**Background**

We are a start-up that offers vegetable and beet growers weeding without chemicals or hand labour. Our first machines must be on pilot farms this season, and we will learn from them and change them. We need a laser weeding field robot that works along young row crops, finds the weeds and kills them with laser light. One attendant stays in the field with it.

**Goals**

- Treat two crop rows at once, in a band at least 170 mm wide on each row.
- Advance at least 70 m an hour while weeding.
- Work 16 hours on one charge.
- Move between fields at 0.4 m/s or more.
- Carry the weeding equipment at least 100 mm clear of the soil when turning and travelling.
- Let two people push a dead machine out of the field.

**Constraints**

- Ten machines a year, at no more than €35,000 each for parts and assembly.
- Crop rows stand 750 mm apart. Wheels may run only in the farms' existing tracks, which are 1,500 or 1,800 mm apart.
- For the trailer, at the narrow track: at most 2.2 m wide, 2.0 m long and 400 kg.
- All wheels keep their grip where one track lies 100 mm lower than the other, and on slopes up to 12 %.
- Works outdoors at 5 to 35 °C, in dust and rain.
- People beside the working machine may meet no laser light above Class 1 of IEC 60825-1. The beam must be off within 0.1 s if the guarding is opened or lifted.
- An emergency stop within reach on each side.
- Supply below 60 V DC, so that farm staff may service it.

The designer's answer:

**What the beam has to do**

I start with the light, because everything else carries it. At 80 m/h, a little over the target, a 300 mm step lasts 13.5 s. Driving on without a stop means 22 mm/s, which smears a 1 mm spot over 3 mm in 0.13 s unless the mirrors track the wheels. So the machine advances 300 mm, halts, takes a picture and treats what it sees.

A laser head on a small gantry is the obvious way to aim. If a frame holds 40 weeds and each move costs 0.3 s, 12 of the 13.5 s are gone. Two galvanometer mirrors barely notice the moves. Mirror and rotor have about 1.6e-8 kg m² of inertia, so a full 20 degree swing in 20 ms takes 0.06 mN m, against 4.6 mN m rated. Mirror angles double in the beam. Behind a 430 mm field lens, ±10 degrees gives 430 × 0.349 × 2 = 300 mm along the row, and ±6.5 degrees gives 195 mm across it.

The source is a 40 W blue diode. A CO2 tube of that power is about 700 mm long and wants water; the diode module is 68 mm long and cooled by air. Its heat passes through a milled aluminium base plate into a finned sink of 31 × 2 × 90 × 50 mm = 0.28 m², outside the sealed optics room.

**Light stays in, crop goes through**

A rigid skirt down to the soil would plough up the seedlings. I hang a curtain of laser-barrier cloth from each 950 × 256 mm hood, slit at both ends for the plants. A second layer has its slits 30 mm to the side, so no slit lines up with another. Folded aluminium shields keep the cloth out of the beam. On each shield a stainless skid floats 70 mm and rides on the soil. Four switches per module are all closed only while both ends of both skids are lifted 8 mm or more, so the soil may vary by 31 mm either way around the middle. A lifted hood opens them, and the guard controller cuts the laser's supply and its interlock.

**Getting over the rows**

At the 1,500 mm track the wheels run midway between 750 mm rows. A single rear caster would be simplest, but it would run outside the permitted tracks. Four wheels on a stiff frame leave one of them in the air at the first rut. So two driven wheels steer by their speed difference, and two casters trail on a beam that swings about a 35 mm pin. It swings 5.5 degrees each way, which is 1,500 × sin 5.5° = 144 mm between the tracks.

For torque I take 300 kg, soft soil at 0.2 and a 15 % slope. That is 589 + 436 = 1,025 N, or 123 N m on each 480 mm wheel. A 400 W motor gives 1.27 N m; through an 80:1 gearbox and a 2:1 chain that is 203 N m before losses. I rate the wheel at 130 N m and allow 200 at peak. Speed comes to 18.75 rpm, or 0.47 m/s.

Motor, gearbox, brake and encoder are 218 mm long. Placed inboard on the wheel axle they would reach to 457 mm from the machine's middle, and the hood reaches out to 503. Outboard they would lie 82 mm from the next row's plants. So they lie across the top of the leg, and a duplex 08B chain runs down its inner side. Chain pull is 130 / 0.0487 = 2.7 kN. It overhangs the inner 6206 bearing and loads it with 3.5 kN; half the wheel's load adds 0.6 kN, against 11.2 kN static.

The spring brake holds 0.75 × 160 = 120 N m a wheel, and the 15 % slope asks for 52. A quarter turn behind each leg lets it off for pushing, and opens the stop circuit as it does.

**One frame, two tracks**

Each leg sits on a 70 mm square stub that slides in a 100 × 80 × 3 cross tube, with a second set of holes 150 mm further out. The peak wheel force, 200 / 0.24 = 833 N, acts 692 mm below the stub and twists it with 577 N m. Play would turn that into rattle, so a solid shoe is bolted through the tube's floor. The twist puts 577 / 0.0525 / 2 = 5.5 kN on each of two M8 bolts.

The frame is welded S235. Bolted aluminium profile would save mass that I don't need to save, and costs more in brackets. The price aim and ten machines a year rule out moulds. Frame members are sawn and drilled tube; shells, covers, links and trays are laser-cut and folded; axles and hubs are turned C45. Only the stop boxes are printed. Each folded part therefore has to come out of one flat sheet, with inner bend radii mostly equal to its thickness.

**Lifting by hand**

A single hinged arm would tilt the hoods through the lift's 16.5 degrees, and raise one end by 950 × sin 16.5° = 270 mm. Parallel links 700 mm long keep them level through 200 mm. The cross beam is aluminium: 6.7 kg, where the same section in steel weighs 19.5, and all of it hangs ahead of the drive axle.

Beam, links and modules come to about 70 kg. That is 343 N a side at the links' ends and 600 N at the jack, 400 mm along them. Electric actuators would be handier. Two bought 1 t scissor jacks are far cheaper, hold by themselves, and suit a machine with an attendant. Each needs about 35 turns. Collars on the screws stop the nuts at both ends. The modules clamp on the beam at any pitch from 666 to 870 mm.

**Power, cables, assembly**

Computer, sensors, fans and lights take 157 W, the wheels 30 W and the lasers 100 W when they fire 40 % of the time. A 48 V, 100 Ah iron phosphate pack averages 51 V, so it holds 5.1 kWh; nine tenths of that over 287 W is 16 h. Heavy leads end on M6 studs. Motor cables run inside the front tube and stubs. Module cables loop over the beam with slack for the lift.

The frame is welded and coated first. Then come the caster axle, the complete legs, the tray with battery, the rack, the lift and the modules. The rack comes off by eight screws to free the battery. A wheel comes off after its outer cover and outer shell, with chain and axle left in place.

**Check against the brief**

- Band: met, 195 mm at the focus and 181 mm on the highest soil. There the field is only 277 mm long, so the steps must be shorter.
- 70 m/h: to be tested. Firing 40 % of a step gives 5.4 s × 40 W = 216 J for all its weeds, and a dense patch will need longer.
- 16 hours: to be tested with a new pack on a mild day, missed at 5 °C or as the pack ages. It is 16.0 h on paper, with nothing to spare for cold or an ageing pack, and more firing shortens it. The pack must grow by what cold and age take from it, which has to be worked out, and the rack, now 17 mm above it and 6 mm ahead, must make room. The wheels' rated 130 N m on a 12 % slope leaves 23 kg for that, less whatever the machine weighs above 323.
- Travel: met, 0.47 m/s.
- Clearance: met on level soil, 128 mm with the modules at the top of their height setting. Whatever they are set down comes off this, so more than 28 mm must be wound back first. With a drive wheel in a 100 mm rut and the casters still on level soil, the hood's front outer corner sinks by 100 × (750 + 503) / 1,500 = 84 mm, and by another 50 × 650 / 875 = 37 as the nose dips, which leaves 7: missed there. The lift must rise 93 mm further.
- Pushing: the brakes let off; the effort is to be tested. On soft soil at 0.2, 323 kg take 634 N, or 317 N from each person, which nobody keeps up across a field: missed there. May the two use a hand winch and a ground anchor instead?
- Ten a year: met, with no part needing its own mould. Cost: not costed; parts and assembly must be priced against the €35,000 before release. Sawn tube, folded sheet, hand jacks and diode lasers serve it.
- Rows and tracks: met, 750 mm lies within the modules' 666 to 870, and the legs draw out to 1,500 + 2 × 150 = 1,800 mm.
- Size: met, 1.91 m over the stop buttons and 1.75 m long with the links level.
- Mass: met at the planned 300 kg. My parts sum is nearer 323 kg, also inside; to be weighed.
- Ruts: met for grip, 144 mm. The skids follow the soil only 31 mm either way, so a drive wheel in a 100 mm rut can stop the weeding. The modules' height screws can make up for a steady rut; for one that comes and goes, the modules must follow the soil by themselves, which the model can't do yet.
- Slope: met for brakes at 12 %. Torque comes to 121 N m a wheel at 323 kg, and up to the rated 130 with the larger pack, on a guessed 0.2 for soft soil; it is to be tested, as is grip on wet soil. The weak spot is balance. I estimate the centre of mass 219 mm behind the drive axle and 674 mm up, so facing downhill it tips at 18 degrees. Nose up or down, the computer therefore halts it at 8.5 degrees and a tilt switch trips at 10. Across a 12 % slope (6.8 degrees), a 100 mm rut on the low side adds 3.8, and the same limits would stop the machine at these 10.6 degrees. Sideways they are therefore 12.5 and 14. The casters' pin holds no sideways tilt, so that falls to the drive wheels. They carry least at 10 degrees nose up with the casters swung forward, 613 mm behind the drive axle: the centre of mass then acts 219 + 674 × tan 10° = 338 mm behind it, which leaves them 1 - 338 / 613 = 45 % of the weight. The caster axle hangs low on its pin, which counts as 23 mm more height. 0.45 × 750 / 697 is the tangent of 25.8 degrees, so on the same estimate it tips sideways at about 25. Loading ramps must also stay within 15 %.
- Weather: gaskets, sealant and sealed units; to be tested. How warm the closed modules get inside at 35 °C has to be worked out.
- Laser light and 0.1 s cut-off: to be tested. I allow 30 ms for the cut-off. But a hand that lifts only the cloth at an end opens no switch, and the shields behind it are open for the crop: missed there. The curtain's ends need switches of their own, or a guard that can't be lifted by hand.
- Emergency stops: met, one on each leg.
- Voltage: met, 48 V nominal and 16 cells × 3.65 = 58.4 V at the end of charging.
- Attendant: both jacks are wound in turn at every headland. That is the price of leaving out actuators.

**Not ready for release**

The model that follows still has the 100 Ah pack. The larger one, the higher lift, the guarded curtain ends and modules that follow the soil must be in it before it is released. The winch, which the model also lacks, waits for your answer.

design.py (build123d, millimetres) builds the pieces and their assembly, and ends with product, the parts list, where each made piece names the folder of its shop programs. Its other words: bodies: what moves as one, the first standing still; joins: how the copies of a body hold; joints: a tree, each at 0 in the pose drawn; stops: copies that meet at the end of a range; loops: pins that close a linkage; couples: gears, screws, belts and cables; rolls: how it runs on the floor; cables: drawn only; order: each copy with the way it comes from, and how far; show: about six seconds of the product at work; along: threaded on before the wire is fixed; yearly: how many are made in a year; spec: the ratings, loads, sizes and flows of such a product; drives: what moves each axis; tools: tool points with their payload. Part 1 of 6:

FILE: design.py
"""Laser weeding field robot: two driven wheels, two casters on a pendulum axle, and two curtained laser modules on a lifting beam."""

import math
from contextlib import contextmanager
from functools import cache

from build123d import *

# +x runs along the rows toward the hoods. The near side is -y.


def sin(degrees):
    return math.sin(math.radians(degrees))


def cos(degrees):
    return math.cos(math.radians(degrees))


def tan(degrees):
    return math.tan(math.radians(degrees))


X, Y, Z = Vector(1, 0, 0), Vector(0, 1, 0), Vector(0, 0, 1)
SIDES = (-1, 1)
ALONG_Y = Plane(origin=(0, 0, 0), x_dir=-X, z_dir=Y)
PITCH = {3: 0.5, 4: 0.7, 5: 0.8, 6: 1, 8: 1.25, 10: 1.5, 12: 1.75, 16: 2, 20: 2.5}  # ISO 261 coarse threads
CLEAR = {3: 3.4, 4: 4.5, 5: 5.5, 6: 6.6, 8: 9, 10: 10.5, 12: 13}  # ISO 273 clearance holes
WASHER = {5: (5.3, 10, 1), 6: (6.4, 12, 1.6), 8: (8.4, 16, 1.6), 10: (10.5, 20, 2), 12: (13, 24, 2.5)}  # ISO 7089
RIVET_HOLE, CLINCH_HOLE = {4: 4.1, 6.4: 6.5}, {4: 5.4, 5: 6.4, 6: 8.7}
RIVET_NUT, NUT_SINK, NUT_FOLD = {6: 9, 8: 11}, 1.5, 2.5  # countersunk rivet nuts: shank; depth of the head, and of the fold behind the wall
SEAT_FIT = 0.02  # an N7 seat, under its bearing
DOWEL, DOWEL_FIT = 4, 0.02  # ISO 2338 pins: their holes are reamed so much under to hold them, or over to locate
DIAMOND_D, DIAMOND_LAND, DIAMOND_WAIST = 3.95, 1.2, 2.8  # head of the second pin of a pair, which takes up 0.1 each way along the pair
EDGE_BREAK = 0.3  # on pieces too large to tumble, tube mouths and free edges are brushed to this chamfer before the coat
EDGE_LEAST, EDGE_SEAM = 10, (20, 90)  # the shortest edge that is brushed; the lengths of those that run into a folded corner, where the chamfer stops at the bend
BEND_LAND = 1  # between the end of a bend and a sloping edge
SHEET, PLATE = 2, 3  # covers; shells, channels and gussets
GASKET_T, GASKET_FITTED, FOAM_T, FOAM_FITTED = 1.5, 1.2, 3, 2  # rubber and closed-cell foam, free and squeezed
PLUG_D, PLUG_L = 14, 1.5  # an M12 plug, for signals and up to 12 A; the length of a socket with its plug, in diameters
STUD_D, STUD_L, STUD_SEAT, STUD_PITCH = 6, 12, 5, 20  # M6 terminal studs for 100 A, each on an insulating boss
BARREL_D, BARREL_L, BARREL_OUT, TONGUE_T = 9, 20, 12, 2  # a ring lug for up to 16 mm2: its crimp barrel, how far that lies from the stud, and its tongue

# Frame
TRACK, TRACK_STEP = 1500, 150  # each leg pulls out by one step for the 1800 track
TUBE_W, TUBE_H, TUBE_WALL = 80, 100, 3
FRAME_Z = 680  # middle of the lower tubes
DECK_Z = FRAME_Z + TUBE_H / 2
FRAME_HALF, FRONT_HALF = 440, 595
RAIL_Y = FRAME_HALF - TUBE_W / 2
FRONT_X, REAR_X, TOP_X, TOP_Z = 2, -592, -772, 1025  # middles of the cross tubes
RAIL_L, RAIL_X = FRONT_X - REAR_X - TUBE_W, (FRONT_X + REAR_X) / 2
LEAN = 31  # of the posts, from upright
POST_UP, POST_OUT = Vector(-sin(LEAN), 0, cos(LEAN)), Vector(cos(LEAN), 0, sin(LEAN))
POST_FOOT = Vector(REAR_X - TUBE_W / 2 + TUBE_H / cos(LEAN), 0, DECK_Z)  # foot of a post's front face
POST_L = 402
POST_VENTS = [(x, z) for x in (-78, -28) for z in (130, 230)]
POST_DRAIN, POST_DRAIN_Z = 8, 70  # in a post's back, just over the weld of its foot: rain gets in at the open top
LOOM_HOLE, LOOM_BORE, LOOM_Y, LOOM_OUT = 36, 30, 55, 40  # ways for an M23 plug into the front tube, and out of a stub beside the wheel's plane

# Lift
CHANNEL_FROM, CHANNEL_TO, CHANNEL_DEEP = 3, 392, 45
CHANNEL_RIVETS = [(y, z) for y in (-18, 18) for z in (62, 182, 332)]
PIVOT_OUT, PIVOT_SPARE, PIVOT_LOW, LINK_SPACING = 26, 27, 217, 150
LINK_L, LINK_H, LINK_W, LINK_END, LINK_MID, LINK_RISE = 700, 40, 71.4, 16, 400, 14.5
LIFT_RANGE = [-16.5, 0]  # 200 of lift, between the collars on the jacks' screws
LINK_WAY = Vector(cos(LINK_RISE), 0, sin(LINK_RISE))
LOW_PIVOT = POST_FOOT + POST_UP * PIVOT_LOW + POST_OUT * PIVOT_OUT
TOP_PIVOT = LOW_PIVOT + POST_UP * LINK_SPACING
SLEEVE_D, SLEEVE_BORE, SLEEVE_L, BUSH_OD, PIVOT_HOLE = 14, 10.2, TUBE_W - 2 * PLATE, 16, 10.1
BEAM_X, BEAM_Z, BEAM, BEAM_WALL, BEAM_L = 155, 960, 100, 4, 1620
CARRIER_X = BEAM_X - BEAM / 2
CARRIER_DEEP, CARRIER_FOOT, CARRIER_WEB, CARRIER_EAR = 54, -45, 158, 22
CARRIER_SCREWS = [(y, z) for y in (-18, 18) for z in (-25, 25)]

# Scissor jack
JACK_X, JACK_ARM, JACK_GEAR, JACK_FOOT_H, JACK_HEAD_H = -215, 142, 18, 27, 24
JACK_SHEET, JACK_W, JACK_PIN, JACK_SCREW, JACK_LEAD, JACK_SCREW_L = 2.5, 36, 8, 12, 3, 315
JACK_BOLT, JACK_SLOT = 56, (2, 17)  # bolts from the middle of the foot; middle and travel of the slot in the saddle
JACK_LOW = DECK_Z + JACK_FOOT_H
JACK_HIGH = (LOW_PIVOT + LINK_WAY * LINK_MID).Z - SLEEVE_D / 2 - JACK_HEAD_H
JACK_ANGLE = math.degrees(math.asin((JACK_HIGH - JACK_LOW) / 2 / JACK_ARM))
JACK_SPAN = JACK_GEAR + JACK_ARM * cos(JACK_ANGLE)
JACK_STROKE = LINK_MID * (sin(LINK_RISE) - sin(LINK_RISE + LIFT_RANGE[0]))
JACK_SPAN_LOW = JACK_GEAR + math.sqrt(JACK_ARM ** 2 - ((JACK_HIGH - JACK_STROKE - JACK_LOW) / 2) ** 2)
TRUNNION_D, COLLAR_D, COLLAR_W, COLLAR_SLIT, COLLAR_SCREW, COLLAR_SEAT = 22, 28, 11, 1, 9.5, 4  # a stop collar passes between the cheeks of the arms

# Stub tubes, which slide in the cross tubes to set the track
STUB, STUB_WALL, STUB_ROW, LOCK_ROW = 70, 3, 22, 21  # nuts and rivets lie on the flat, clear of the corners
STUB_Z = DECK_Z - TUBE_WALL - STUB / 2
STUB_SHIFT = TUBE_W / 2 - TUBE_WALL - STUB / 2  # a stub lies against its tube's front wall
STUB_IN, LOCK_Y = TRACK / 2 - 290, TRACK / 2 - 525  # inner end and lock screws, from the wheel's plane
DRIVE_STUB_IN = TRACK / 2 - 130  # the heavier leg has the longer guide
SHOE_W, SHOE_L, SHOE_PLAY = 60, 40, 1.5
SHOE_H = TUBE_H - 2 * TUBE_WALL - STUB - SHOE_PLAY
# A drive leg's moment, 577 N m at peak torque, passes through a solid shoe that is bolted to the tube's floor: 5.5 kN on each of two M8 bolts with 15 kN of preload.
SOLE_W, SOLE_L, SOLE_H, CLAMP_PLATE_T, BULKHEAD_HOLE = 65, 80, 22, 8, 44
SOLE_SHIM = TUBE_H - 2 * TUBE_WALL - STUB - SOLE_H
SOLE_Y = TRACK / 2 - DRIVE_STUB_IN + SOLE_L / 2 + 6  # from the machine's middle
SOLE_BOLTS = [(a * 20, b * 25) for a in SIDES for b in SIDES]
ROLLER_D, ROLLER_L, ROLLER_PIN, ROLLER_IN, ROLLER_PLAY = 20, 72, 8, 20, 0.5  # under a stub, so far inside the tube's mouth
ROLLER_Z = STUB_Z - STUB / 2 - ROLLER_PLAY - ROLLER_D / 2
TRACK_LEVER_Y, TRACK_LEVER_Z = 570, STUB_Z - STUB_ROW

# Caster axle
CASTER_X, CASTER_HALF = -765, 600
PIN_D, PIN_COLLAR, PENDULUM_OD, PENDULUM_ID, PENDULUM_L, PIN_FLANGE, PIN_THREAD = 35, 50, 50, 39, 92, 2, 32
STOP_Y, STOP_T, STOP_GAP = 325, 10, 32
PENDULUM_SWING = math.degrees(math.atan2(TUBE_H / 2 + STOP_GAP, STOP_Y + STOP_T / 2) - math.asin(TUBE_H / 2 / math.hypot(TUBE_H / 2 + STOP_GAP, STOP_Y + STOP_T / 2)))
CASTER_POST_Z, GUSSET_FOOT, GUSSET_KNEE = 467, 543, 22
GUSSET_STUB_RIVETS = [(y, z) for y in (-25, 25, 90, 138) for z in (STUB_Z - STUB_ROW, STUB_Z + STUB_ROW)]
GUSSET_POST_RIVETS = [(y, z) for y in (-STUB_ROW, STUB_ROW) for z in (578, 628)]
SWIVEL_Z, SWIVEL_ROW = 507, 24
BLOCK, BLOCK_R, BLOCK_H, BLOCK_OUT = STUB - 2 * STUB_WALL - 2, 5, 22, 37  # clears the tube's corners and weld bead; BLOCK_OUT: outer faces, from SWIVEL_Z
BLOCK_SHIFT = (STUB - BLOCK) / 2 - STUB_WALL  # a block lies against the post's front wall
SWIVEL_BEARING, SWIVEL_RACE = (25, 52, 15), 33.6  # 6205-2RS
KINGPIN_FLANGE, KINGPIN_FLANGE_T, KINGPIN_COLLAR, KINGPIN_PCD = 66, 8, 32, 54
FORK_Z, FORK_W, FORK_T, FORK_BACK, FORK_FRONT, FORK_LIP, FORK_RIB = 460, 150, 4, -50, 45, 55, 26
FORK_TOP_T, FORK_BEND = 6, 10
CASTER_R, CASTER_W, CASTER_HUB, CASTER_BORE, TRAIL = 200, 100, 90, 20, 132  # 4.00-8
CASTER_TURN, CASTER_THREAD = {-1: 6, 1: 0}, 24

# Drive legs; y is measured from the wheel's plane
AXLE_X, WHEEL_R, TYRE_W, LUGS, LUG_H, RIM_R = -20, 240, 120, 12, 18, 146
WHEEL_TURN, WHEEL_PCD, RIM_BORE, RIM_DISC = 7, 100, 60, 4
LEG_GAP, LEG_HALF, STUB_OUT = 75, 154, 148
LEG_FRONT, LEG_BACK, LEG_TOP, LEG_KNEE, LEG_EAVE, LEG_SLOPE = FRONT_X + TUBE_W / 2, -230, 788, 610, 760, 28
OUTER_TOE, INNER_TOE = (-66, 200), (-90, 165)  # rear corner of a leg's foot
LEG_SCREWS = [(y, STUB_Z + s * STUB_ROW) for y in (90, 139) for s in SIDES]
STUB_PLAY = 1.5  # a shell's window, above and behind the stub: 0.5 is left on a coated tube at its upper limit
SEAT_T, SEAT_W, SEAT_SCREWS = 6, 30, [(x, LEG_GAP + 18) for x in (-LOCK_ROW, 11)]  # a shell's seat under the stub; x from the stub's middle
LEG_VENTS = [(92, 772), (113, 747), (114, 645), (92, 624)]
TIE_RIVETS = [(y, s * STUB_ROW) for y in (-24, 24) for s in SIDES]
COVER_LIP, COVER_SCREW_Y = 26, 138
GUARD_X, GUARD_FLOOR, GUARD_REACH, GUARD_SCREWS = -214, 590, 174, (640, 750)
AXLE_BEARING, AXLE_RACE, AXLE_SEAL = (30, 62, 16), 41, (40, 62, 7)  # 6206-2RS and its lip seal
HOUSING_D, HOUSING_L, HOUSING_WALL, HOUSING_PILOT, HOUSING_PCD = 96, 30, 4, 48, 80
HOUSING_SCREWS = [(HOUSING_PCD / 2 * cos(a), HOUSING_PCD / 2 * sin(a)) for a in (90, 210, 330)]
SPACER_L, HUB_D, HUB_FLANGE, HUB_FLANGE_T = 20, 55, 126, 12
BEARING_OUT = LEG_GAP - HOUSING_WALL
HUB_HALF = BEARING_OUT - AXLE_BEARING[2] - SPACER_L
CHAIN_PITCH, CHAIN_LINKS, SMALL_TEETH, BIG_TEETH, CHAIN_LEAN = 12.7, 86, 12, 24, 15
TOOTH_W, CHAIN_ROWS, SPROCKET_L = 7, (0, 13.92), 40  # ISO 606 08B-2: 26 MPa in its joints at 130 N m, and 7.6 to breaking at 200 N m
SPROCKET_SCREW = 28  # from the first row of teeth
CHAIN_Y = BEARING_OUT + SPACER_L + TOOTH_W / 2
SPROCKET_END = CHAIN_Y - TOOTH_W / 2 + SPROCKET_L
HUB_KEY, SPROCKET_KEY, KEY_W, KEY_H, KEY_SINK = 50, 36, 8, 7, 4  # DIN 6885 A; the sprocket has two, so both hubs bear 69 MPa at 130 N m
GEARBOX_PILOT, GEARBOX_BOLT, GEARBOX_SHAFT = 60, 35, 22
CHAIN_SLACK, CHAIN_TAKE_UP = 3, 14  # the gearbox slides down to close the chain, and up for 2.5 % of stretch
GEARBOX_FLANGE, LUG_GAP, LUG_L, LUG_W, LUG_T = 88, 5, 12, 25, 16  # the lug of the screw that sets the chain
GEARBOX_L, MOTOR_L, BRAKE_L, ENCODER_L = 90, 74, 36, 18
RELEASE_D, RELEASE_IN, RELEASE_OUT = 8, 25, 102  # rod of the brake's hand release, from the motor's axis
RELEASE_SWITCH_R, RELEASE_SWITCH_H, RELEASE_SWITCH_WAY = 42, 16, Vector(sin(15), 0, cos(15))  # on the brake's tail, beside the encoder
STOP_BOX, STOP_BOX_H, STOP_BOX_WALL, STOP_BOX_SCREW = 100, 22, 3, 38
STOP_BOX_X, STOP_BOX_Z = LEG_FRONT - STOP_BOX / 2, 702
GAMEPAD_X, GAMEPAD_Y, GAMEPAD_TURN = -66, -742, 6


def pitch_radius(teeth):
    return CHAIN_PITCH / 2 / sin(180 / teeth)


def chain_centres():
    """The distance between the sprockets at which the chain closes."""
    centres = CHAIN_LINKS * CHAIN_PITCH / 2
    for _ in range(20):
        a = math.asin((pitch_radius(BIG_TEETH) - pitch_radius(SMALL_TEETH)) / centres)
        centres = (CHAIN_LINKS - BIG_TEETH * (0.5 + a / math.pi) - SMALL_TEETH * (0.5 - a / math.pi)) * CHAIN_PITCH / 2 / math.cos(a)
    return centres


CHAIN_C = chain_centres()
CHAIN_WAY = Vector(-sin(CHAIN_LEAN), 0, cos(CHAIN_LEAN))
AXLE = Vector(AXLE_X, 0, WHEEL_R)
MOTOR = AXLE + CHAIN_WAY * CHAIN_C
LUG_FOOT = MOTOR - CHAIN_WAY * (GEARBOX_FLANGE / 2 + LUG_GAP + LUG_L)
MOTOR_TAIL = -GEARBOX_L - MOTOR_L
RELEASE_Y = LEG_GAP + MOTOR_TAIL - BRAKE_L / 2
AXLE_COLLAR, AXLE_COLLAR_L, AXLE_END_THREAD = 38, 6, 25

# Sensor arm
ARM_W, ARM_H, ARM_SLOPE = 76, 60, 60
ARM_Z, ARM_HEAD_Z = TOP_Z + TUBE_H / 2, 1280  # undersides
ARM_BACK, ARM_KNEE, ARM_FRONT, ARM_NOSE = -1070, -808, 338, 42
ARM_NECK = ARM_KNEE - (ARM_HEAD_Z - ARM_Z) / tan(ARM_SLOPE)
ARM_SKEW = ARM_H * tan(ARM_SLOPE / 2)
DOMES, AERIALS = [(-993, ARM_HEAD_Z), (258, ARM_Z)], [(-936, ARM_HEAD_Z + ARM_H), (212, ARM_Z + ARM_H)]
DOME_SCREW, ARM_LOOM_X, AERIAL_HOLE_X = 28, -610, 130

# Tray, battery and rack
TRAY_BACK, TRAY_FRONT, TRAY_HALF, TRAY_WALL, TRAY_BACK_WALL = -600, 30, 255, 48, 78
TRAY_Z = DECK_Z + PLATE
TRAY_SCREWS = [(x, k * y) for x, y in ((-572, 225), (FRONT_X, 105)) for k in (-1, 0, 1)]
BATTERY_X, BATTERY_L, BATTERY_W, BATTERY_H, BATTERY_FOOT = -320, 340, 280, 215, 22
BATTERY_SIDE, BATTERY_BACK = BATTERY_W / 2 + SHEET + 0.5, BATTERY_X - BATTERY_L / 2 - SHEET  # outside of its hood
BATTERY_SIDE_SCREWS = [(x, s * (BATTERY_W / 2 + 15)) for x in (-155, 155) for s in SIDES]
BATTERY_END_SCREWS = [(BATTERY_L / 2 + 15, y) for y in (-110, 110)]
FUSE_HOLDER = (48, 30, 24, 31, 0, {})
BARS = {"Plus bar": (45, ("far", "near", "contactor")), "Minus bar": (163, ("charger", "near", "battery", "far", "converter"))}  # on the tray's back wall: y, and a stud for each lead
UNITS = {  # length, width, height, half the screw spacing, fins, and the sockets on top
    "Motor controller": (120, 70, 90, 70, 6, {"bus": (-20, 17, PLUG_D), "stop": (-20, -17, PLUG_D), "encoder": (10, 17, PLUG_D), "laser": (10, -17, PLUG_D), "motor": (42, 0, 22)}),
    "Contactor": (44, 44, 58, 30, 0, {"coil": (-8, 12, 10)}),
    **{name: (len(leads) * STUD_PITCH + 4, 24, 14, len(leads) * STUD_PITCH / 2 + 10, 0, {}) for name, (_, leads) in BARS.items()},
    "Precharge resistor": (44, 16, 16, 30, 0, {}),
    "Converter": (100, 70, 40, 58, 6, {"plus": (-36, -18, PLUG_D), "minus": (36, -18, PLUG_D), "computer": (-36, 18, PLUG_D), "board": (-10, 18, PLUG_D)}),
    "Main fuse": FUSE_HOLDER, "Charge fuse": FUSE_HOLDER, "Branch fuse": (44, 30, 30, 30, 0, {"in": (12, 0, PLUG_D), "out": (-12, 0, PLUG_D)}),
    "Tilt switch": (60, 44, 26, 38, 0, {"board": (0, 0, PLUG_D)}),
    "Guard controller": (112, 98, 45, 62, 0, {"board": (40, 27, 10), "cover": (40, -13, 10), "supply": (24, 7, 10), "laser": (-4, 7, 10), **{f"soil {k}": (-40, 35 - 15 * k, 10) for k in range(4)}}),
    "Satellite receiver": (76, 44, 24, 46, 0, {"rear": (-30, 0, 8), "front": (-18, 0, 8), "data": (22, 0, 10)}),
    "Safety relay": (112, 98, 22.5, 62, 0, {"inputs": (-22, 30, 10), "outputs": (-4, 30, 10)})}
TERMINALS = {  # for each heavy lead its stud's x and y, and the turn of its ring lug; two lugs on a stud at most
    "Motor controller": {"plus": (-47, 17, 0), "minus": (-47, -17, 0)},
    "Contactor": {"in": (-12, -9, 270), "out": (12, -9, 270), "precharge": (12, -9, 90)},
    "Main fuse": {"in": (15, 0, 90), "out": (-15, 0, 90), "charge": (-15, 0, 270)},
    "Charge fuse": {"in": (15, 0, 270), "out": (-15, 0, 270)},
    "Isolator contacts": {"in": (13, 0, 90), "out": (-13, 0, 135), "converter": (-13, 0, 90)},
    **{name: {lead: ((k - (len(leads) - 1) / 2) * STUD_PITCH, 0, 90) for k, lead in enumerate(leads)} for name, (_, leads) in BARS.items()}}
POWER_PARTS = {  # on the tray: unit, x, y, turn
    "near controller": ("Motor controller", -305, -205, 0), "far controller": ("Motor controller", -305, 205, 0), "first contactor": ("Contactor", -504, -215, 0), "second contactor": ("Contactor", -424, -215, 0),
    "precharge": ("Precharge resistor", -424, -178, 0), "converter": ("Converter", -455, 205, 0), "main fuse": ("Main fuse", -535, 90, 90), "charge fuse": ("Charge fuse", -535, 11, 90),
    "converter fuse": ("Branch fuse", -545, 168, -90), "near fuse": ("Branch fuse", -95, -176, 180), "far fuse": ("Branch fuse", -95, 176, 180), "tilt": ("Tilt switch", -70, 0, 90)}
SWITCHES, SWITCH_Z, SWITCH_HOLE = {"Charging socket": -54, "Isolator": -102, "Reset button": -150, "Key switch": -186}, 772, 22.3  # in the tray's back wall
ISOLATOR_W, ISOLATOR_H, ISOLATOR_L, ISOLATOR_PLATE, ISOLATOR_PLATE_T = 50, 60, 60, 48, 4  # its switch body behind the wall, and its handle's plate before it
ISOLATOR_SCREWS = [(a * 18, b * 18) for a in SIDES for b in SIDES]
LOOM_CLIP_BORE, LOOM_CLIP_Z, LOOM_CLIP_OUT, LOOM_CLIP_X, LOOM_CLIP_Y = 20, 910, 14, (-440, -220), 100  # on the battery's sides and back
RACK_D, RACK_WALL, RACK_X, RACK_Y, RACK_Z, RACK_LOW, RACK_TOP, RACK_OFFSET = 30, 2, -160, 220, 1000, 914, 1070, 33
CLAMP_D, CLAMP_BASE, CLAMP_SCREW, CLAMP_SOCKET = 42, 8, 31, 22
SHELF_BACK, SHELF_FRONT, SHELF_HALF, SHELF_Z = -570, -250, 240, RACK_Z - RACK_D / 2
SHELF_BOLTS = (-550, -275)
BOX_X, BOX_Y, BOX_L, BOX_W, BOX_H, BOX_LIP = -318, -115, 240, 166, 70, 14
BOX_WALL_H = BOX_H - FOAM_FITTED - PLATE  # under the rim and the lid's gasket
BOX_SCREWS = [(x, y) for x in (-100, 7.5) for y in (-50, 50)]
LID_SCREWS = [(a * (BOX_L - BOX_LIP) / 4, b * (BOX_W - BOX_LIP) / 2) for a in range(-2, 3) for b in (-1, 0, 1) if b or abs(a) == 2]
GLAND_HOLE, GLAND_L, GLAND_ROWS = 12.2, 22, (22, 46)  # M12 x 1.5 glands
BACK_GLANDS = {name: (14 * k - 49, GLAND_ROWS[k % 2]) for k, name in enumerate(("near stop", "key", "contactors", "near drive", "supply", "far stop", "far drive", "computer"))}
FRONT_GLANDS = {name: (y, GLAND_ROWS[1]) for name, y in (("near module", -44), ("far module", 18), ("beacon", 68), ("tilt", 44))}
STOP_BOARD, STOP_BOARD_AT, BOARD_T, BOARD_MARGIN, STANDOFF_D, STANDOFF_H = (104, 132), (-50, 0), 1.6, 5, 4.2, 8
HEADER_H = 9  # of the boards' sockets
STOP_PLUGS = {name: (-10 if z == GLAND_ROWS[0] else -38, y) for name, (y, z) in BACK_GLANDS.items()} | {
    "near module": (45, -42), "inputs": (45, -12), "outputs": (33, 4), "far module": (45, 18), "beacon": (45, 49), "tilt": (33, 42)}  # on the board
RELAY_X, RECEIVER = 62, ("Satellite receiver", -290, 68, 90)  # in the box; on the shelf
BEACON_X, BEACON_Y, BEACON_D, BEACON_SCREW = -294, 175, 50, 32
BEACON_WAY = Vector(cos(45), -sin(45), 0)
BEACON_PLUG = BEACON_WAY * (BEACON_D / 2 - 1) + Z * 18
ROUTER_AT, ROUTER_SIZE, ROUTER_SCREW, ROUTER_SOCKETS = (54, -17), (80, 108, 30), 46, (-48, -16, 16, 48)
ROUTER_COAX = [(-28, -42 + 14 * k, 7) for k in range(3)]  # SMA sockets on its top, for the leads of the mobile aerials
COMPUTER_X, COMPUTER_Y, COMPUTER_SCREW = -440, 90, 98
COMPUTER_L, COMPUTER_W = 176, 160
COMPUTER_SOCKETS = {  # where each stands on the case, and the way it looks
    **{name: (Vector(-COMPUTER_L / 2, 28 * (k % 3 - 1), (22, 52)[k // 3]), -X) for k, name in enumerate(("near bus", "far bus", "supply", "board", "rear dome", "front dome"))},
    **{name: (Vector(COMPUTER_L / 2, 28 * (k - 1), 52), X) for k, name in enumerate(("near module", "receiver", "far module"))}, "router": (Vector(-50, -COMPUTER_W / 2, 52), -Y)}
COMPUTER_SCREWS = [(a * COMPUTER_SCREW, b * 55) for a in SIDES for b in SIDES]

# Laser modules; x and y are measured from a module's middle, z from the top of its hood
MODULE_Y, HOOD_Z, MODULE_DROP, MODULE_OUT = 360, 580, 100, 75
MODULE_L, MODULE_W, MODULE_H, MAST_H, POST = 214, 226, 323, 480, 25
MODULE_POSTS = [(a * (MODULE_L - POST) / 2, b * (MODULE_W - POST) / 2) for a in SIDES for b in SIDES]
GROOVE_IN, GROOVE_W, GROOVE_DEEP = 8, 2.5, 5
GROOVE_AT = POST / 2 - GROOVE_IN + (GROOVE_W - SHEET) / 2  # a panel lies on the inner wall, and sealant fills the rest
SILL_T, SILL_H, POST_SCREWS = 6, 12, (44, MODULE_H - 44)
HATCH_W, HATCH_H, HATCH_Z, HATCH_LAP = 120, 240, 160, 20  # service opening in the far side
HATCH_SCREWS = [(s * (HATCH_W + HATCH_LAP) / 2, HATCH_Z + (HATCH_H + HATCH_LAP) * (k / 3 - 0.5)) for s in SIDES for k in range(4)]
RAISER_Y, RAISER_LUG, RAISER_L, RAISER_SEAT, RAISER_SEAT_D = -75, 16, 150, 3.5, 13.5  # the fully threaded M8 screw that raises a module, shut in between strap and lid; and its lug
RAISER_X, RAISER_HEAD = (MODULE_L - POST) / 2, MAST_H + RAISER_SEAT - 8
RAISER_LUG_Z = RAISER_HEAD - 2 - MODULE_DROP - RAISER_LUG / 2
HANGER_T, HANGER_SCREWS, LOCK_SCREW_Y, LOCK_SCREW_Z = 5, (345, 460), 55, 355
STRAP_T, STRIP_X, STRIP_W = 5, 17, 12
HOOD_L, HOOD_W, HOOD_H = 950, 256, 30
HOOD_SCREWS = [(x, s * 110) for x in (130, 450) for s in SIDES]
HOOD_HOLE_X, SKIRT_SCREW_X, SKIRT_SCREW_Z = 286, 96, -12
CURTAIN_T, CURTAIN_R, CURTAIN_DROP, CURTAIN_TOP, SLIT_H, SLITS, WELT_W = 1, 12, 452, -4.5, 130, (-90, -30, 30, 90), 20
BATTEN_T, BATTEN_W, BATTEN_Z, FLAP_SLITS = 1.5, 22, -16, (-60, 0, 60)  # strips that clamp the cloth; slits of its second layer
CURTAIN_IN = SHEET + WASHER[6][2] + BATTEN_T + CURTAIN_T  # from the hood's outside to the curtain's inside
FRAME_STRIP, FRAME_LIP, CURTAIN_RIVET_Z = 26, 24, -17
CURTAIN_RIVETS, CURTAIN_END_RIVETS = range(140, 441, 100), range(-90, 91, 45)
HOOK_T, HOOK_PLAY, BAR_W, BAR_H, BAR_BACK, BRIDGE_T = 4, 0.5, 25, 16, -75, 10
HOOK_Y = MODULE_W / 2 + HOOK_PLAY + HOOK_T / 2
KEEPER_X, HANDLE_X, HANDLE_D, HANDLE_H, HANDLE_R = -60, -42, 10, 35, 15
KEEPER_T, KEEPER_JAW, KEEPER_HEEL, KEEPER_DRAW, KEEPER_PIN_X, KEEPER_PIN_L = 12, 12, 8, 2, -70.5, 16
BAR_Y = MODULE_W / 2 + HOOK_PLAY + KEEPER_T / 2  # the keepers pass beside the module
CLIP_X, CLIP_SCREW_X, CLIP_BORE, CLIP_T = -22, -3, 16, 1.5  # of the module's cables
BRIDGE_X, BRIDGE_Z, BRIDGE_H = MODULE_L / 2 - POST - HANGER_T, 12, 115
RAISER_TAIL = BRIDGE_X - BRIDGE_T - 6 - RAISER_X  # the lug passes through the bridge, and is welded behind it
GUIDE_SCREW = (MODULE_L / 2 - POST / 2, -64)  # from the beam's middle
END_STOP_Y, END_STOP_Z = MODULE_Y - BAR_Y + MODULE_OUT + KEEPER_T / 2 + 5, 30
PLUG_Y, PLUG_Z, PLUG_SCREW, SOCKET_L, LEVER_STUD = -30, 280, 13, 52, 32
BASE_T, BASE_Z, BASE_THREAD = 20, -SHEET, 12
SCAN_X, MIRROR_GAP, MIRROR_W, RAY_Z, RAY_HOLE, SCANNER_H = 40, 13, 13, 25, 60, 52  # a 6 mm beam clears mirrors, hole, lens and window over the whole field
SCAN_SWING, SCAN_OVERRUN = {"row": 10, "cross": 6.5}, 0.5  # a 300 x 195 field; on the lowest soil the beam is 10 inside the skids, and 2 at the scanner's own stops
SCANNER_SCREWS = [(SCAN_X + 25, -28), (SCAN_X + 25, 23), (SCAN_X - 17, -30)]
SCANNER_DOWELS = [(SCAN_X + 16, -31), (SCAN_X - 17, 31)]
LASER_X, LASER_L, LASER_W = -46, 68, 50
LASER_SCREWS = [(LASER_X + a * 28, -MIRROR_GAP + b * 19) for a in SIDES for b in SIDES]
LASER_DOWELS, DOWEL_L, DOWEL_SINK = [(LASER_X + s * 28, -MIRROR_GAP) for s in SIDES], 12, 7
SINK_X, SINK_L, SINK_BASE, FIN_T, FIN_PITCH, FIN_H, FINS = -80, 90, 15, 1, 4, 50, 31  # 0.28 m2 at 5 m/s: 110 W warm it by 14 K
SINK_W, SINK_SCREWS = (FINS - 1) * FIN_PITCH + FIN_T, [(x, s * 48) for x in (-74, -44) for s in SIDES]
FAN_X, FAN, FAN_H, FAN_SCREW, FAN_HOLE = -200, 120, 25, 52.5, 114  # under the hood, behind the housing
DUCT_T, DUCT_FLANGE = 1.5, 20
DUCT_HALF = SINK_W / 2 + 0.5 + DUCT_T
DUCT_SCREWS = [(x, s * (DUCT_HALF + DUCT_FLANGE / 2 + 1)) for x in (-240, -130) for s in SIDES]
FAN_SCREWS = [(a * FAN_SCREW, b * FAN_SCREW) for a in SIDES for b in SIDES]
HOLDER_D, HOLDER_H, HOLDER_PCD, LENS_D, LENS_H, WINDOW_T, WINDOW_RING_H = 114, 26, 104, 92, 22, 3, 8
HOLDER_SCREWS, WINDOW_SCREWS = [[(HOLDER_PCD / 2 * cos(a), HOLDER_PCD / 2 * sin(a)) for a in range(first, 360, 90)] for first in (45, 0)]
CAMERA_Y, CAMERA_Z, CAMERA, CAMERA_HOLE, CAMERA_GLASS = 82, 22.5, 29, 30, 36  # it sees the whole field past the window ring
BRACKET_SCREWS = [(SCAN_X - CAMERA / 2 - 18, CAMERA_Y + s * 9) for s in SIDES]
BRACKET_W, BRACKET_FOOT, BRACKET_DOWELS = 30, 42, [(SCAN_X - CAMERA / 2 - x, CAMERA_Y) for x in (10, 36)]
LIGHT_Y, LIGHT_W, LIGHT_SCREW = 103, 16, 70
SHIELD_X, SHIELD_Y, SHIELD_T, SHIELD_FOOT, SHIELD_TAB, SHIELD_LIP = 250, 114.5, 1.5, -370, 84, 17.5  # rigid walls round the beam, inside the curtain
SHIELD_TOP, ARCH_TOP, ARCH_FOOT, ARCH_LAP, SHIELD_RIVETS = BASE_Z - BASE_T, -100, -200, 10, (-115, -150, -185)  # their ends pass under the air duct and over the crop
SHIELD_CLIP_X, SHIELD_CLIP_Z = 130, -100
SKID_L, SKID_H, SKID_T, SKID_PLAY, SKID_TIP, SKID_RAMP = 680, 95, 1.5, 1.5, 60, 30
SKID_Z, SKID_FLOAT, SKID_TRIP = 5 - CURTAIN_DROP, 70, 8  # its sole as it hangs; how far the soil can lift it, and where its switches close
SKID_GUIDE_X, SKID_GUIDE_Z, SKID_GUIDE_D, SKID_GUIDE_RIM, SKID_GUIDE_T, SKID_SLOT = 190, -295, 12, 26, 1.5, 16
SKID_EAR, SKID_EAR_Z = (165, 240), SKID_GUIDE_Z + 18
SOIL_X, SOIL_Z, SOIL_L, SOIL_H, SOIL_FACE, SOIL_SCREW, SOIL_STUD = 220, SKID_EAR_Z + SKID_TRIP, 34, 20, 12, 24, 4  # a switch for each ear of a skid
GUARD_UNIT_Y, GUARD_UNIT_Z = 37, 130  # the guard controller, inside the rear panel
PANEL_Y, PANEL_W, PANEL_H, PANEL_T = -84, 156, 280, 2.5  # upright that carries the electronics
PANEL_SCREWS = [(x, PANEL_Y + 17) for x in (-60, 0, 60)]
DRIVERS, DRIVER_SCREW, DRIVER_H, DRIVER_PLUG = {"Laser driver": (-39, 120), "Scanner driver": (39, 120)}, 40, 28, 10
DRIVER_SOCKETS = {"Laser driver": {"supply": (20, 18), "signals": (20, -18), "diode": (-20, 0)}, "Scanner driver": {"supply": (20, 18), "signals": (20, -18), "row": (-20, 1), "cross": (-20, 23)}}
SCAN_BOARD, SCAN_BOARD_Z = (140, 100), 222
SCAN_PLUGS = {"supply": (-62, 12), "laser": (44, -42), "scanner supply": (-52, -42), "scanner": (-26, -42),
              "near light": (52, 42), "fan": (40, 42), "far light": (28, 42), "guard": (-4, 42)}  # on the board


# Modelling features


def place(origin, z=Z, x=None):
    """A location with its z, and if given its x, along those ways."""
    return Plane(origin, x_dir=x, z_dir=z).location


def point(at, p):
    """Where a point in the coordinates of at lies in the product."""
    return (at * Pos(p)).position


def heading(at, way):
    return point(at, way) - at.position


def drill(points, way, d, depth):
    """Holes of diameter d that enter at the points and run along way."""
    with Locations(*[place(p, way) for p in points]):
        Cylinder(d / 2, depth, align=(Align.CENTER, Align.CENTER, Align.MIN), mode=Mode.SUBTRACT)


def tap(points, way, d, depth):
    """Blind threads, each with its tap drill's hole and point below it."""
    core, deep = round(d - PITCH[d] + 0.01, 1), depth + 2 * PITCH[d]
    drill(points, way, d, depth)
    drill(points, way, core, deep)
    with Locations(*[place(Vector(p) + way * deep, way) for p in points]):
        Cone(core / 2, 0, core / 2 / tan(59), align=(Align.CENTER, Align.CENTER, Align.MIN), mode=Mode.SUBTRACT)


def nut_seats(points, way, d, wall):
    """Countersunk holes for rivet nuts, which give a thin wall a full thread and lie flush."""
    drill(points, way, RIVET_NUT[d], wall)
    with Locations(*[place(p, way) for p in points]):
        Cone(RIVET_NUT[d] / 2 + NUT_SINK, RIVET_NUT[d] / 2, NUT_SINK, align=(Align.CENTER, Align.CENTER, Align.MIN), mode=Mode.SUBTRACT)


def block(x, y, z, mode=Mode.ADD):
    """A box between the limits x, y and z."""
    with Locations((sum(x) / 2, sum(y) / 2, sum(z) / 2)):
        Box(abs(x[1] - x[0]), abs(y[1] - y[0]), abs(z[1] - z[0]), mode=mode)


def rod(start, way, d, length, mode=Mode.ADD):
    with Locations(place(start, way)):
        Cylinder(d / 2, length, align=(Align.CENTER, Align.CENTER, Align.MIN), mode=mode)


def outline(plane, corners):
    """A sketch through the corners (x, y); a third number rounds that corner."""
    area = sum(a[0] * b[1] - b[0] * a[1] for a, b in zip(corners, [*corners[1:], corners[0]]))
    with BuildSketch(plane) as sketch:
        Polygon(*[c[:2] for c in corners[::1 if area > 0 else -1]], align=None)
        for x, y, r in [c for c in corners if len(c) == 3]:
            fillet(sketch.vertices().sort_by_distance((x, y, 0))[0], r)
    return sketch.sketch


def turned(profile, mode=Mode.ADD):
    """Revolves the half section (radius, z) about z."""
    revolve(outline(Plane.XZ, profile), Axis.Z, mode=mode)


def ring(inside, outside, length, edge=0.5):
    """Half section of a ring that stands on z = 0, its four edges chamfered."""
    a, b = inside / 2, outside / 2
    return [(a + edge, 0), (b - edge, 0), (b, edge), (b, length - edge), (b - edge, length), (a + edge, length), (a, length - edge), (a, edge)]


def box_tube(w, h, wall, start, end, plane=ALONG_Y):
    """An EN 10219 hollow section along the plane's normal, which is y unless given."""
    with BuildSketch(plane.offset(start)) as section:
        RectangleRounded(w, h, 2 * wall)
        RectangleRounded(w - 2 * wall, h - 2 * wall, wall, mode=Mode.SUBTRACT)
    extrude(section.sketch, end - start, dir=plane.z_dir)


def flange(face, a, b, t, reach, angle=90, wing=0, r=None):
    """Folds a leg from the edge a-b of a sheet that lies on face, with its metal left of the edge. Gives the leg's plane: x runs from b to a, y outward."""
    r = r or t
    a, b, up = face.from_local_coords(a), face.from_local_coords(b), face.z_dir
    along = (b - a).normalized()
    hinge = Axis(a + up * (t + r), -along) if angle > 0 else Axis(a - up * r, along)
    revolve(Face(Wire.make_polygon([a, b, b + up * t, a + up * t])), hinge, abs(angle))
    origin, lifted = [Vector(Vertex(p).rotate(hinge, abs(angle))) for p in (b, b + up)]
    leg, length = Plane(origin, x_dir=-along, z_dir=lifted - origin), (b - a).length
    if reach:
        extrude(outline(leg, [(-wing, 0), (length + wing, 0), (length + wing, reach), (-wing, reach)]), t, dir=leg.z_dir)
    return leg


def pan(face, corners, t, walls, wing=0):
    """A sheet on face with walls folded up. corners: its outside, anticlockwise; walls: {edge: outside height, or (height, angle)}. Gives {edge: (plane, length)}."""
    walls = {k: w if isinstance(w, tuple) else (w, 90) for k, w in walls.items()}
    setback = {k: 2 * t * tan(abs(angle) / 2) for k, (_, angle) in walls.items()}
    points = [Vector(c) for c in corners]
    ways = [(b - a).normalized() for a, b in zip(points, points[1:] + points[:1])]
    flat, relief, legs = [], [], {}
    for k, p in enumerate(points):
        turn, before = ways[k - 1].cross(ways[k]).Z, (k - 1) % len(points)
        flat.append(p + (ways[k] * setback.get(before, 0) - ways[k - 1] * setback.get(k, 0)) / turn)
        relief.append(t if k in walls and before in walls and turn < 0.5 else 0)  # between walls at a blunt corner
    extrude(outline(face, [(p.X, p.Y) for p in flat]), t, dir=face.z_dir)
    for k, (height, angle) in walls.items():
        after = (k + 1) % len(flat)
        a, b = flat[k] + ways[k] * relief[k], flat[after] - ways[k] * relief[after]
        legs[k] = flange(face, a, b, t, height - setback[k], angle, wing), (b - a).length
    return legs


def rectangle(x0, x1, y0, y1):
    """Corners whose edges 0 to 3 lie at y0, x1, y1 and x0."""
    return [(x0, y0), (x1, y0), (x1, y1), (x0, y1)]


def square_edges(piece, least):
    """Its straight, square edges of at least that length, each with the normals of its two faces."""
    normals = {}
    for face in piece.faces():
        for line in face.edges().filter_by(GeomType.LINE):
            normals.setdefault(line, []).append(face.normal_at(line.center()))
    return {line: ways for line, ways in normals.items() if line.length >= least and abs(ways[0].dot(ways[-1])) < 0.01}


def break_edges(sheet, edge, seams=False):
    """Chamfers both sides of a sheet's cut edges; seams: it has folded corners. With no edge it stays as laser and brake leave it."""
    if edge:
        chamfer(list(square_edges(sheet, EDGE_SEAM[1] if seams else EDGE_LEAST)), edge)
    if edge and seams:
        corner = [(-1.5 * edge, edge / 2), (edge / 2, -1.5 * edge), (edge / 2, edge / 2)]
        add([Solid.extrude(Face(Wire.make_polygon([line @ 0 + a * u + b * v for u, v in corner])), line @ 1 - line @ 0) for line, (a, b) in square_edges(sheet, EDGE_SEAM[0]).items()], mode=Mode.SUBTRACT)


def break_mouths(tube, *ends):
    """Chamfers the sawn ends of a tube along y, inside and outside. 0 is the end at -y, and -1 the other."""
    chamfer([line for end in ends for line in tube.faces().sort_by(Axis.Y)[end].edges()], EDGE_BREAK)


def slots(plane, centres, travel, width, depth, turn=0):
    with BuildSketch(plane) as sketch:
        with Locations(*centres):
            SlotCenterToCenter(travel, width, rotation=turn)
    extrude(sketch.sketch, depth, both=True, mode=Mode.SUBTRACT)


def plugs(points, way, d):
    """Keyed sockets of a bought unit, each drawn with its plug screwed on"""
    for p in points:
        with Locations(place(p, way)):
            Cylinder(0.4 * d, PLUG_L * d, align=(Align.CENTER, Align.CENTER, Align.MIN))
        rod(Vector(p) + way * 0.3 * d, way, d, 0.6 * d)


def lug_barrel(unit, lead):
    """Where a ring lug's barrel starts over the unit's face, and the way it points. The lugs are straight on a wall and angled on the floor, so all leads go up."""
    x, y, turn = TERMINALS[unit][lead]
    out = Vector(cos(turn), sin(turn), 0)
    start = Vector(x, y, STUD_SEAT) + out * BARREL_OUT
    return (start + Z * BARREL_D / 3, out) if unit in (*BARS, "Isolator contacts") else (start, Z)


def stud_places(unit):
    return sorted({terminal[:2] for terminal in TERMINALS[unit].values()})


def terminal_studs(unit, z):
    """The studs of a bought unit on its face z, each with its nut and ring lugs, whose barrels are sleeved."""
    for x, y in stud_places(unit):
        rod((x, y, z - 8), Z, 16, 8 + STUD_SEAT)
        rod((x, y, z), Z, STUD_D, STUD_SEAT + STUD_L)
        add(Pos(x, y) * hexagon(NUTS[STUD_D][0], z + STUD_SEAT, NUTS[STUD_D][1] + TONGUE_T))
    for lead, (x, y, turn) in TERMINALS[unit].items():
        with Locations(Pos(x, y, z + STUD_SEAT) * Rot(0, 0, turn)):
            Box(BARREL_OUT + 2, BARREL_D - 3, TONGUE_T, align=(Align.MIN, Align.CENTER, Align.MIN))
        start, way = lug_barrel(unit, lead)
        rod(start + Z * z, way, BARREL_D, BARREL_L)


def board_holes(size):
    return [(a * (size[0] / 2 - BOARD_MARGIN), b * (size[1] / 2 - BOARD_MARGIN)) for a in SIDES for b in SIDES]


# Frame


def lock_holes():
    """Where the screws that lock the two stubs pass through a cross tube's front wall."""
    return [(TUBE_W / 2, s * (TRACK / 2 - LOCK_Y), STUB_Z - FRAME_Z + row * LOCK_ROW) for s in SIDES for row in SIDES]


def roller_holes(half):
    """For the pins of the rollers in both mouths of a cross tube."""
    drill([(TUBE_W / 2, s * (half - ROLLER_IN), ROLLER_Z - FRAME_Z) for s in SIDES], -X, ROLLER_PIN - DOWEL_FIT, TUBE_W)


FRONT_TUBE_NUTS = [(0, y, TUBE_H / 2) for x, y in TRAY_SCREWS if x == FRONT_X]
REAR_TUBE_NUTS = [(x - REAR_X, y, TUBE_H / 2) for x, y in TRAY_SCREWS if x != FRONT_X]
TOP_TUBE_NUTS = [(TUBE_W / 2, s * RACK_Y + k * CLAMP_SCREW, RACK_Z - TOP_Z) for s in SIDES for k in SIDES]
RAIL_NUTS = [(JACK_X - RAIL_X + s * JACK_BOLT, 0, TUBE_H / 2) for s in SIDES]


@cache
def make_front_tube():
    with BuildPart() as tube:
        box_tube(TUBE_W, TUBE_H, TUBE_WALL, -FRONT_HALF, FRONT_HALF)  # its weld seam lies in the back wall, clear of the stubs
        drill(lock_holes(), -X, CLEAR[8], TUBE_WALL)
        drill([(TUBE_W / 2, s * TRACK_LEVER_Y, TRACK_LEVER_Z - FRAME_Z) for s in SIDES], -X, CLEAR[6], TUBE_WALL)
        roller_holes(FRONT_HALF)
        nut_seats(FRONT_TUBE_NUTS, -Z, 6, TUBE_WALL)
        drill([(0, s * LOOM_Y, TUBE_H / 2) for s in SIDES], -Z, LOOM_HOLE, TUBE_WALL)
        drill([(x, s * (SOLE_Y + step) + y, -TUBE_H / 2) for s in SIDES for step in (0, TRACK_STEP) for x, y in SOLE_BOLTS], Z, CLEAR[8], TUBE_WALL)  # the legs' shoes, at both tracks
        break_mouths(tube, 0, -1)
    return tube.part


@cache
def make_rear_tube():
    with BuildPart() as tube:
        box_tube(TUBE_W, TUBE_H, TUBE_WALL, -FRAME_HALF, FRAME_HALF)
        drill([(TUBE_W / 2, 0, 0)], -X, PIN_D, TUBE_W)
        nut_seats(REAR_TUBE_NUTS, -Z, 6, TUBE_WALL)
        break_mouths(tube, 0, -1)
    return tube.part


@cache
def make_top_tube():
    with BuildPart() as tube:
        box_tube(TUBE_W, TUBE_H, TUBE_WALL, -FRAME_HALF, FRAME_HALF)
        nut_seats(TOP_TUBE_NUTS, -X, 6, TUBE_WALL)
        break_mouths(tube, 0, -1)
    return tube.part


@cache
def make_side_rail():
    with BuildPart() as rail:
        box_tube(TUBE_W, TUBE_H, TUBE_WALL, -RAIL_L / 2, RAIL_L / 2, Plane.YZ)
        nut_seats(RAIL_NUTS, -Z, 6, TUBE_WALL)
    return rail.part


POST_NOTCH = Vector(TOP_X + TUBE_W / 2, 0, TOP_Z - TUBE_H / 2) - POST_FOOT
POST_NOTCH = Vector(POST_NOTCH.dot(POST_OUT), 0, POST_NOTCH.dot(POST_UP))  # the top tube's corner, as the post sees it

@cache
def make_leaning_post():
    """Stands along z; its front face lies on x = 0."""
    with BuildPart() as post:
        box_tube(TUBE_H, TUBE_W, TUBE_WALL, 0, POST_L, Plane((-TUBE_H / 2, 0, 0)))
        extrude(outline(Plane.XZ, [(0, 0), (-TUBE_H, TUBE_H * tan(LEAN)), (-TUBE_H, 0)]), TUBE_W, both=True, mode=Mode.SUBTRACT)  # mitred foot
        with BuildSketch(Plane.XZ):  # seat of the top tube
            with Locations(Location((POST_NOTCH.X, POST_NOTCH.Z), -LEAN)):
                RectangleRounded(2 * TUBE_H, 2 * TUBE_H, TUBE_WALL, align=(Align.MAX, Align.MIN))
        extrude(amount=TUBE_W, both=True, mode=Mode.SUBTRACT)
        drill([(0, y, z) for y, z in CHANNEL_RIVETS], -X, RIVET_HOLE[6.4], TUBE_WALL)
        drill([(x, -TUBE_W / 2, z) for x, z in POST_VENTS], Y, 5.5, TUBE_W)
        drill([(-TUBE_H, 0, POST_DRAIN_Z)], X, POST_DRAIN, TUBE_WALL)
        chamfer([line for end in post.faces().filter_by(Plane.XY).group_by(Axis.Z)[-1] for line in end.edges() if line.length > 1.5 * TUBE_WALL], EDGE_BREAK)  # what stays open of its top end
    return post.part


PIN_SHOULDER = REAR_X - TUBE_W / 2 - (CASTER_X + PENDULUM_L / 2 + PIN_FLANGE)  # length of the collar between the two tubes
PIN_JOURNAL = PENDULUM_L + 2 * PIN_FLANGE + 0.3
PIN_PROFILE = [(0, -TUBE_W - 6), (PIN_D / 2 - 1.1, -TUBE_W - 6), (PIN_D / 2 - 0.1, -TUBE_W - 5), (PIN_D / 2 - 0.1, 0), (PIN_COLLAR / 2 - 1, 0), (PIN_COLLAR / 2, 1), (PIN_COLLAR / 2, PIN_SHOULDER - 1), (PIN_COLLAR / 2 - 1, PIN_SHOULDER),
               (PIN_D / 2 - 0.04, PIN_SHOULDER), (PIN_D / 2 - 0.04, PIN_SHOULDER + PIN_JOURNAL - 1), (PIN_D / 2 - 1.04, PIN_SHOULDER + PIN_JOURNAL), (0, PIN_SHOULDER + PIN_JOURNAL)]


@cache
def make_pendulum_pin():
    with BuildPart() as pin:
        turned(PIN_PROFILE)
        tap([(0, 0, PIN_SHOULDER + PIN_JOURNAL)], -Z, 16, PIN_THREAD)
    return pin.part


@cache
def make_axle_stop():
    """Stands on the rear tube, from its front wall to down its back, and reaches over the caster beam."""
    tip, neck, front, back = CASTER_X - REAR_X - 28, CASTER_X - REAR_X + 60, TUBE_W / 2 - TUBE_WALL, -TUBE_W / 2
    leg = [(back - 12, -60, 4), (back, -60), (back, 0)]
    with BuildPart() as stop:
        extrude(outline(Plane.XZ, [(front, 0), (front, 30, 10), (0, STOP_GAP + 34, 20), (tip, STOP_GAP + 24, 8), (tip, STOP_GAP, 3), (neck, STOP_GAP, 20), *leg]), STOP_T / 2, both=True)
    return stop.part


ARM_LOWER = [(ARM_BACK + ARM_NOSE, ARM_HEAD_Z - ARM_Z), (ARM_NECK, ARM_HEAD_Z - ARM_Z), (ARM_KNEE, 0), (ARM_FRONT - ARM_NOSE, 0)]
ARM_UPPER = [(ARM_BACK, ARM_HEAD_Z - ARM_Z + ARM_H), (ARM_NECK + ARM_SKEW, ARM_HEAD_Z - ARM_Z + ARM_H), (ARM_KNEE + ARM_SKEW, ARM_H), (ARM_FRONT, ARM_H)]
ARM_GROMMET = Vector(ARM_UPPER[1][0] + 48 * cos(ARM_SLOPE), 0, ARM_UPPER[1][1] - 48 * sin(ARM_SLOPE))
ARM_NORMAL = Vector(sin(ARM_SLOPE), 0, cos(ARM_SLOPE))
NOSE_SCREWS = [(x + inward, z - drop) for (x, z), inward in ((ARM_UPPER[0], 28), (ARM_UPPER[-1], -32)) for drop in (12, 24)]  # for a sensor at each end


@cache
def make_arm_side(edge=EDGE_BREAK):
    (back, head), (front, _) = ARM_UPPER[0], ARM_UPPER[-1]
    with BuildPart() as side:
        extrude(outline(Plane.XZ, [ARM_UPPER[0], (*ARM_UPPER[1], 4), (*ARM_UPPER[2], 2), ARM_UPPER[3], (front, ARM_H - 36, 24), ARM_LOWER[3], (*ARM_LOWER[2], 4), (*ARM_LOWER[1], 2), ARM_LOWER[0], (back, head - 36, 24)]), SHEET / 2, both=True)
        drill([(x, -SHEET, z) for x, z in NOSE_SCREWS], Y, CLINCH_HOLE[4], 2 * SHEET)
        break_edges(side, edge)
    return side.part


def arm_strip(line, shift):
    """A strip with two folds between the arm's sides; its underside lies shift above the line."""
    half, setback = ARM_W / 2 - SHEET, tan(ARM_SLOPE / 2)
    knee, neck = (2 * SHEET + shift) * setback, (SHEET - shift) * setback
    face = Plane.XY.offset(line[3][1] + shift)
    extrude(outline(face, rectangle(line[2][0] + knee, line[3][0], -half, half)), SHEET)
    slope = math.dist(line[1], line[2]) - knee - neck
    leg = flange(face, (line[2][0] + knee, half), (line[2][0] + knee, -half), SHEET, slope, ARM_SLOPE)
    flange(leg, (2 * half, slope), (0, slope), SHEET, line[1][0] - line[0][0] - neck, -ARM_SLOPE)


@cache
def make_arm_roof(edge=EDGE_BREAK):
    with BuildPart() as roof:
        arm_strip(ARM_UPPER, -SHEET)
        drill([ARM_GROMMET], -ARM_NORMAL, 12, SHEET)
        drill([(AERIAL_HOLE_X, 0, ARM_H)], -Z, 12, SHEET)
        break_edges(roof, edge)
    return roof.part


DOME_NUTS = [(x + s * DOME_SCREW, 0, z - ARM_Z + SHEET) for x, z in DOMES for s in SIDES]


@cache
def make_arm_floor(edge=EDGE_BREAK):
    with BuildPart() as floor:
        arm_strip(ARM_LOWER, 0)
        drill(DOME_NUTS, -Z, CLINCH_HOLE[4], SHEET)
        drill([(x, 0, z - ARM_Z) for x, z in DOMES], Z, 16, SHEET)
        drill([(ARM_LOOM_X, 0, 0)], Z, 30, SHEET)
        break_edges(floor, edge)
    return floor.part


# Lift


@cache
def make_link_channel(edge=EDGE_BREAK):
    """Lies on the post's front face, in the post's coordinates."""
    with BuildPart() as channel:
        pan(Plane.YZ, rectangle(-TUBE_W / 2, TUBE_W / 2, CHANNEL_FROM, CHANNEL_TO), PLATE, {1: CHANNEL_DEEP, 3: CHANNEL_DEEP})
        fillet(channel.edges().filter_by(Axis.Y).group_by(Axis.X)[-1], 6)
        drill([(0, y, z) for y, z in CHANNEL_RIVETS], X, RIVET_HOLE[6.4], PLATE)
        drill([(PIVOT_OUT, -TUBE_W / 2, z) for z in (PIVOT_SPARE, PIVOT_LOW, PIVOT_LOW + LINK_SPACING)], Y, PIVOT_HOLE, TUBE_W)
        break_edges(channel, edge)
    return channel.part


@cache
def make_lift_link(edge=EDGE_BREAK):
    """A channel, open below; the rear pivot is the y axis."""
    with BuildPart() as link:
        pan(Plane((0, 0, LINK_H / 2), x_dir=X, z_dir=-Z), rectangle(-LINK_END, LINK_L + LINK_END, -LINK_W / 2, LINK_W / 2), PLATE, {0: LINK_H, 2: LINK_H})
        fillet(link.edges().filter_by(Axis.Y).group_by(Axis.Z)[0], LINK_END)
        drill([(x, -LINK_W / 2, 0) for x in (0, LINK_MID, LINK_L)], Y, BUSH_OD, LINK_W)
        break_edges(link, edge)
    return link.part


SLEEVE_PROFILE = ring(SLEEVE_BORE, SLEEVE_D - 0.06, SLEEVE_L, 0.4)


@cache
def make_pivot_sleeve():
    with BuildPart() as sleeve:
        turned(SLEEVE_PROFILE)
    return sleeve.part


@cache
def make_beam_carrier(edge=EDGE_BREAK):
    """Its web's outer face lies on x = 0, the beam's middle on z = 0."""
    low, top = [p + LINK_WAY * LINK_L - Vector(CARRIER_X, 0, BEAM_Z) for p in (LOW_PIVOT, TOP_PIVOT)]
    front, back = [top + POST_UP * CARRIER_EAR + POST_OUT * s * CARRIER_EAR for s in (1, -1)]
    knee = back.Z - (-CARRIER_DEEP - back.X) / tan(LEAN)
    cheek = [(-2 * PLATE, CARRIER_FOOT), (-2 * PLATE, CARRIER_WEB), (-2 * PLATE - BEND_LAND, CARRIER_WEB), (front.X, front.Z, 18), (back.X, back.Z, 18), (-CARRIER_DEEP, knee, 40), (-CARRIER_DEEP, CARRIER_FOOT, 6)]
    with BuildPart() as carrier:
        pan(Plane((0, 0, 0), x_dir=-Y, z_dir=-X), rectangle(-TUBE_W / 2, TUBE_W / 2, CARRIER_FOOT, CARRIER_WEB), PLATE, {1: 2 * PLATE, 3: 2 * PLATE})
        for s in SIDES:
            extrude(outline(Plane.XZ.offset(s * (TUBE_W - PLATE) / 2), cheek), PLATE / 2, both=True)
        drill([(p.X, -TUBE_W / 2, p.Z) for p in (low, top)], Y, PIVOT_HOLE, TUBE_W)
        drill([(0, y, z) for y, z in CARRIER_SCREWS], -X, CLEAR[8], PLATE)
        drill([(0, y, 90) for y in (-18, 18)], -X, CLEAR[5], PLATE)
        drill([(-CARRIER_DEEP / 2, -TUBE_W / 2, 95)], Y, CLEAR[4], TUBE_W)
        break_edges(carrier, edge)
    return carrier.part


CARRIER_NUTS = [(-BEAM / 2, s * RAIL_Y + y, z) for s in SIDES for y, z in CARRIER_SCREWS]
END_STOP_NUTS = [(-BEAM / 2, s * END_STOP_Y, END_STOP_Z) for s in SIDES]


@cache
def make_cross_beam():
    with BuildPart() as beam:
        with BuildSketch(Plane.XZ):
            Rectangle(BEAM, BEAM)
            Rectangle(BEAM - 2 * BEAM_WALL, BEAM - 2 * BEAM_WALL, mode=Mode.SUBTRACT)
        extrude(amount=BEAM_L / 2, both=True)
        nut_seats(CARRIER_NUTS, X, 8, BEAM_WALL)
        nut_seats(END_STOP_NUTS, X, 6, BEAM_WALL)
        break_mouths(beam, 0, -1)
    return beam.part


# Caster axle


@cache
def make_caster_beam():
    with BuildPart() as beam:
        box_tube(TUBE_W, TUBE_H, TUBE_WALL, -CASTER_HALF, CASTER_HALF)
        drill(lock_holes(), -X, CLEAR[8], TUBE_WALL)
        roller_holes(CASTER_HALF)
        drill([(TUBE_W / 2, 0, 0)], -X, PENDULUM_OD, TUBE_W)
        break_mouths(beam, 0, -1)
    return beam.part


PENDULUM_PROFILE = ring(PENDULUM_ID, PENDULUM_OD - 0.2, PENDULUM_L, 0.8)


@cache
def make_pendulum_sleeve():
    with BuildPart() as sleeve:
        turned(PENDULUM_PROFILE)
    return sleeve.part


LOCK_NUTS = [(STUB / 2, y, s * LOCK_ROW) for y in (LOCK_Y, LOCK_Y + TRACK_STEP) for s in SIDES]


def stub_tube(outer_end, inner_end):
    """Runs inboard along +y from the wheel's plane, with nuts for the lock screws of both tracks."""
    box_tube(STUB, STUB, STUB_WALL, -outer_end, inner_end)
    nut_seats(LOCK_NUTS, -X, 8, STUB_WALL)


@cache
def make_caster_stub():
    with BuildPart() as stub:
        stub_tube(STUB / 2, STUB_IN)
        drill([(STUB / 2, y, z - STUB_Z) for y, z in GUSSET_STUB_RIVETS], -X, RIVET_HOLE[6.4], STUB)
        break_mouths(stub, 0)
    return stub.part


@cache
def make_stub_shoe():  # carries a stub's inner end on the floor of its tube
    with BuildPart() as shoe:
        box_tube(SHOE_W, SHOE_L, TUBE_WALL, -SHOE_H, 0, Plane.XY)
    return shoe.part


ROLLER_PROFILE = ring(ROLLER_PIN + 0.2, ROLLER_D, ROLLER_L)
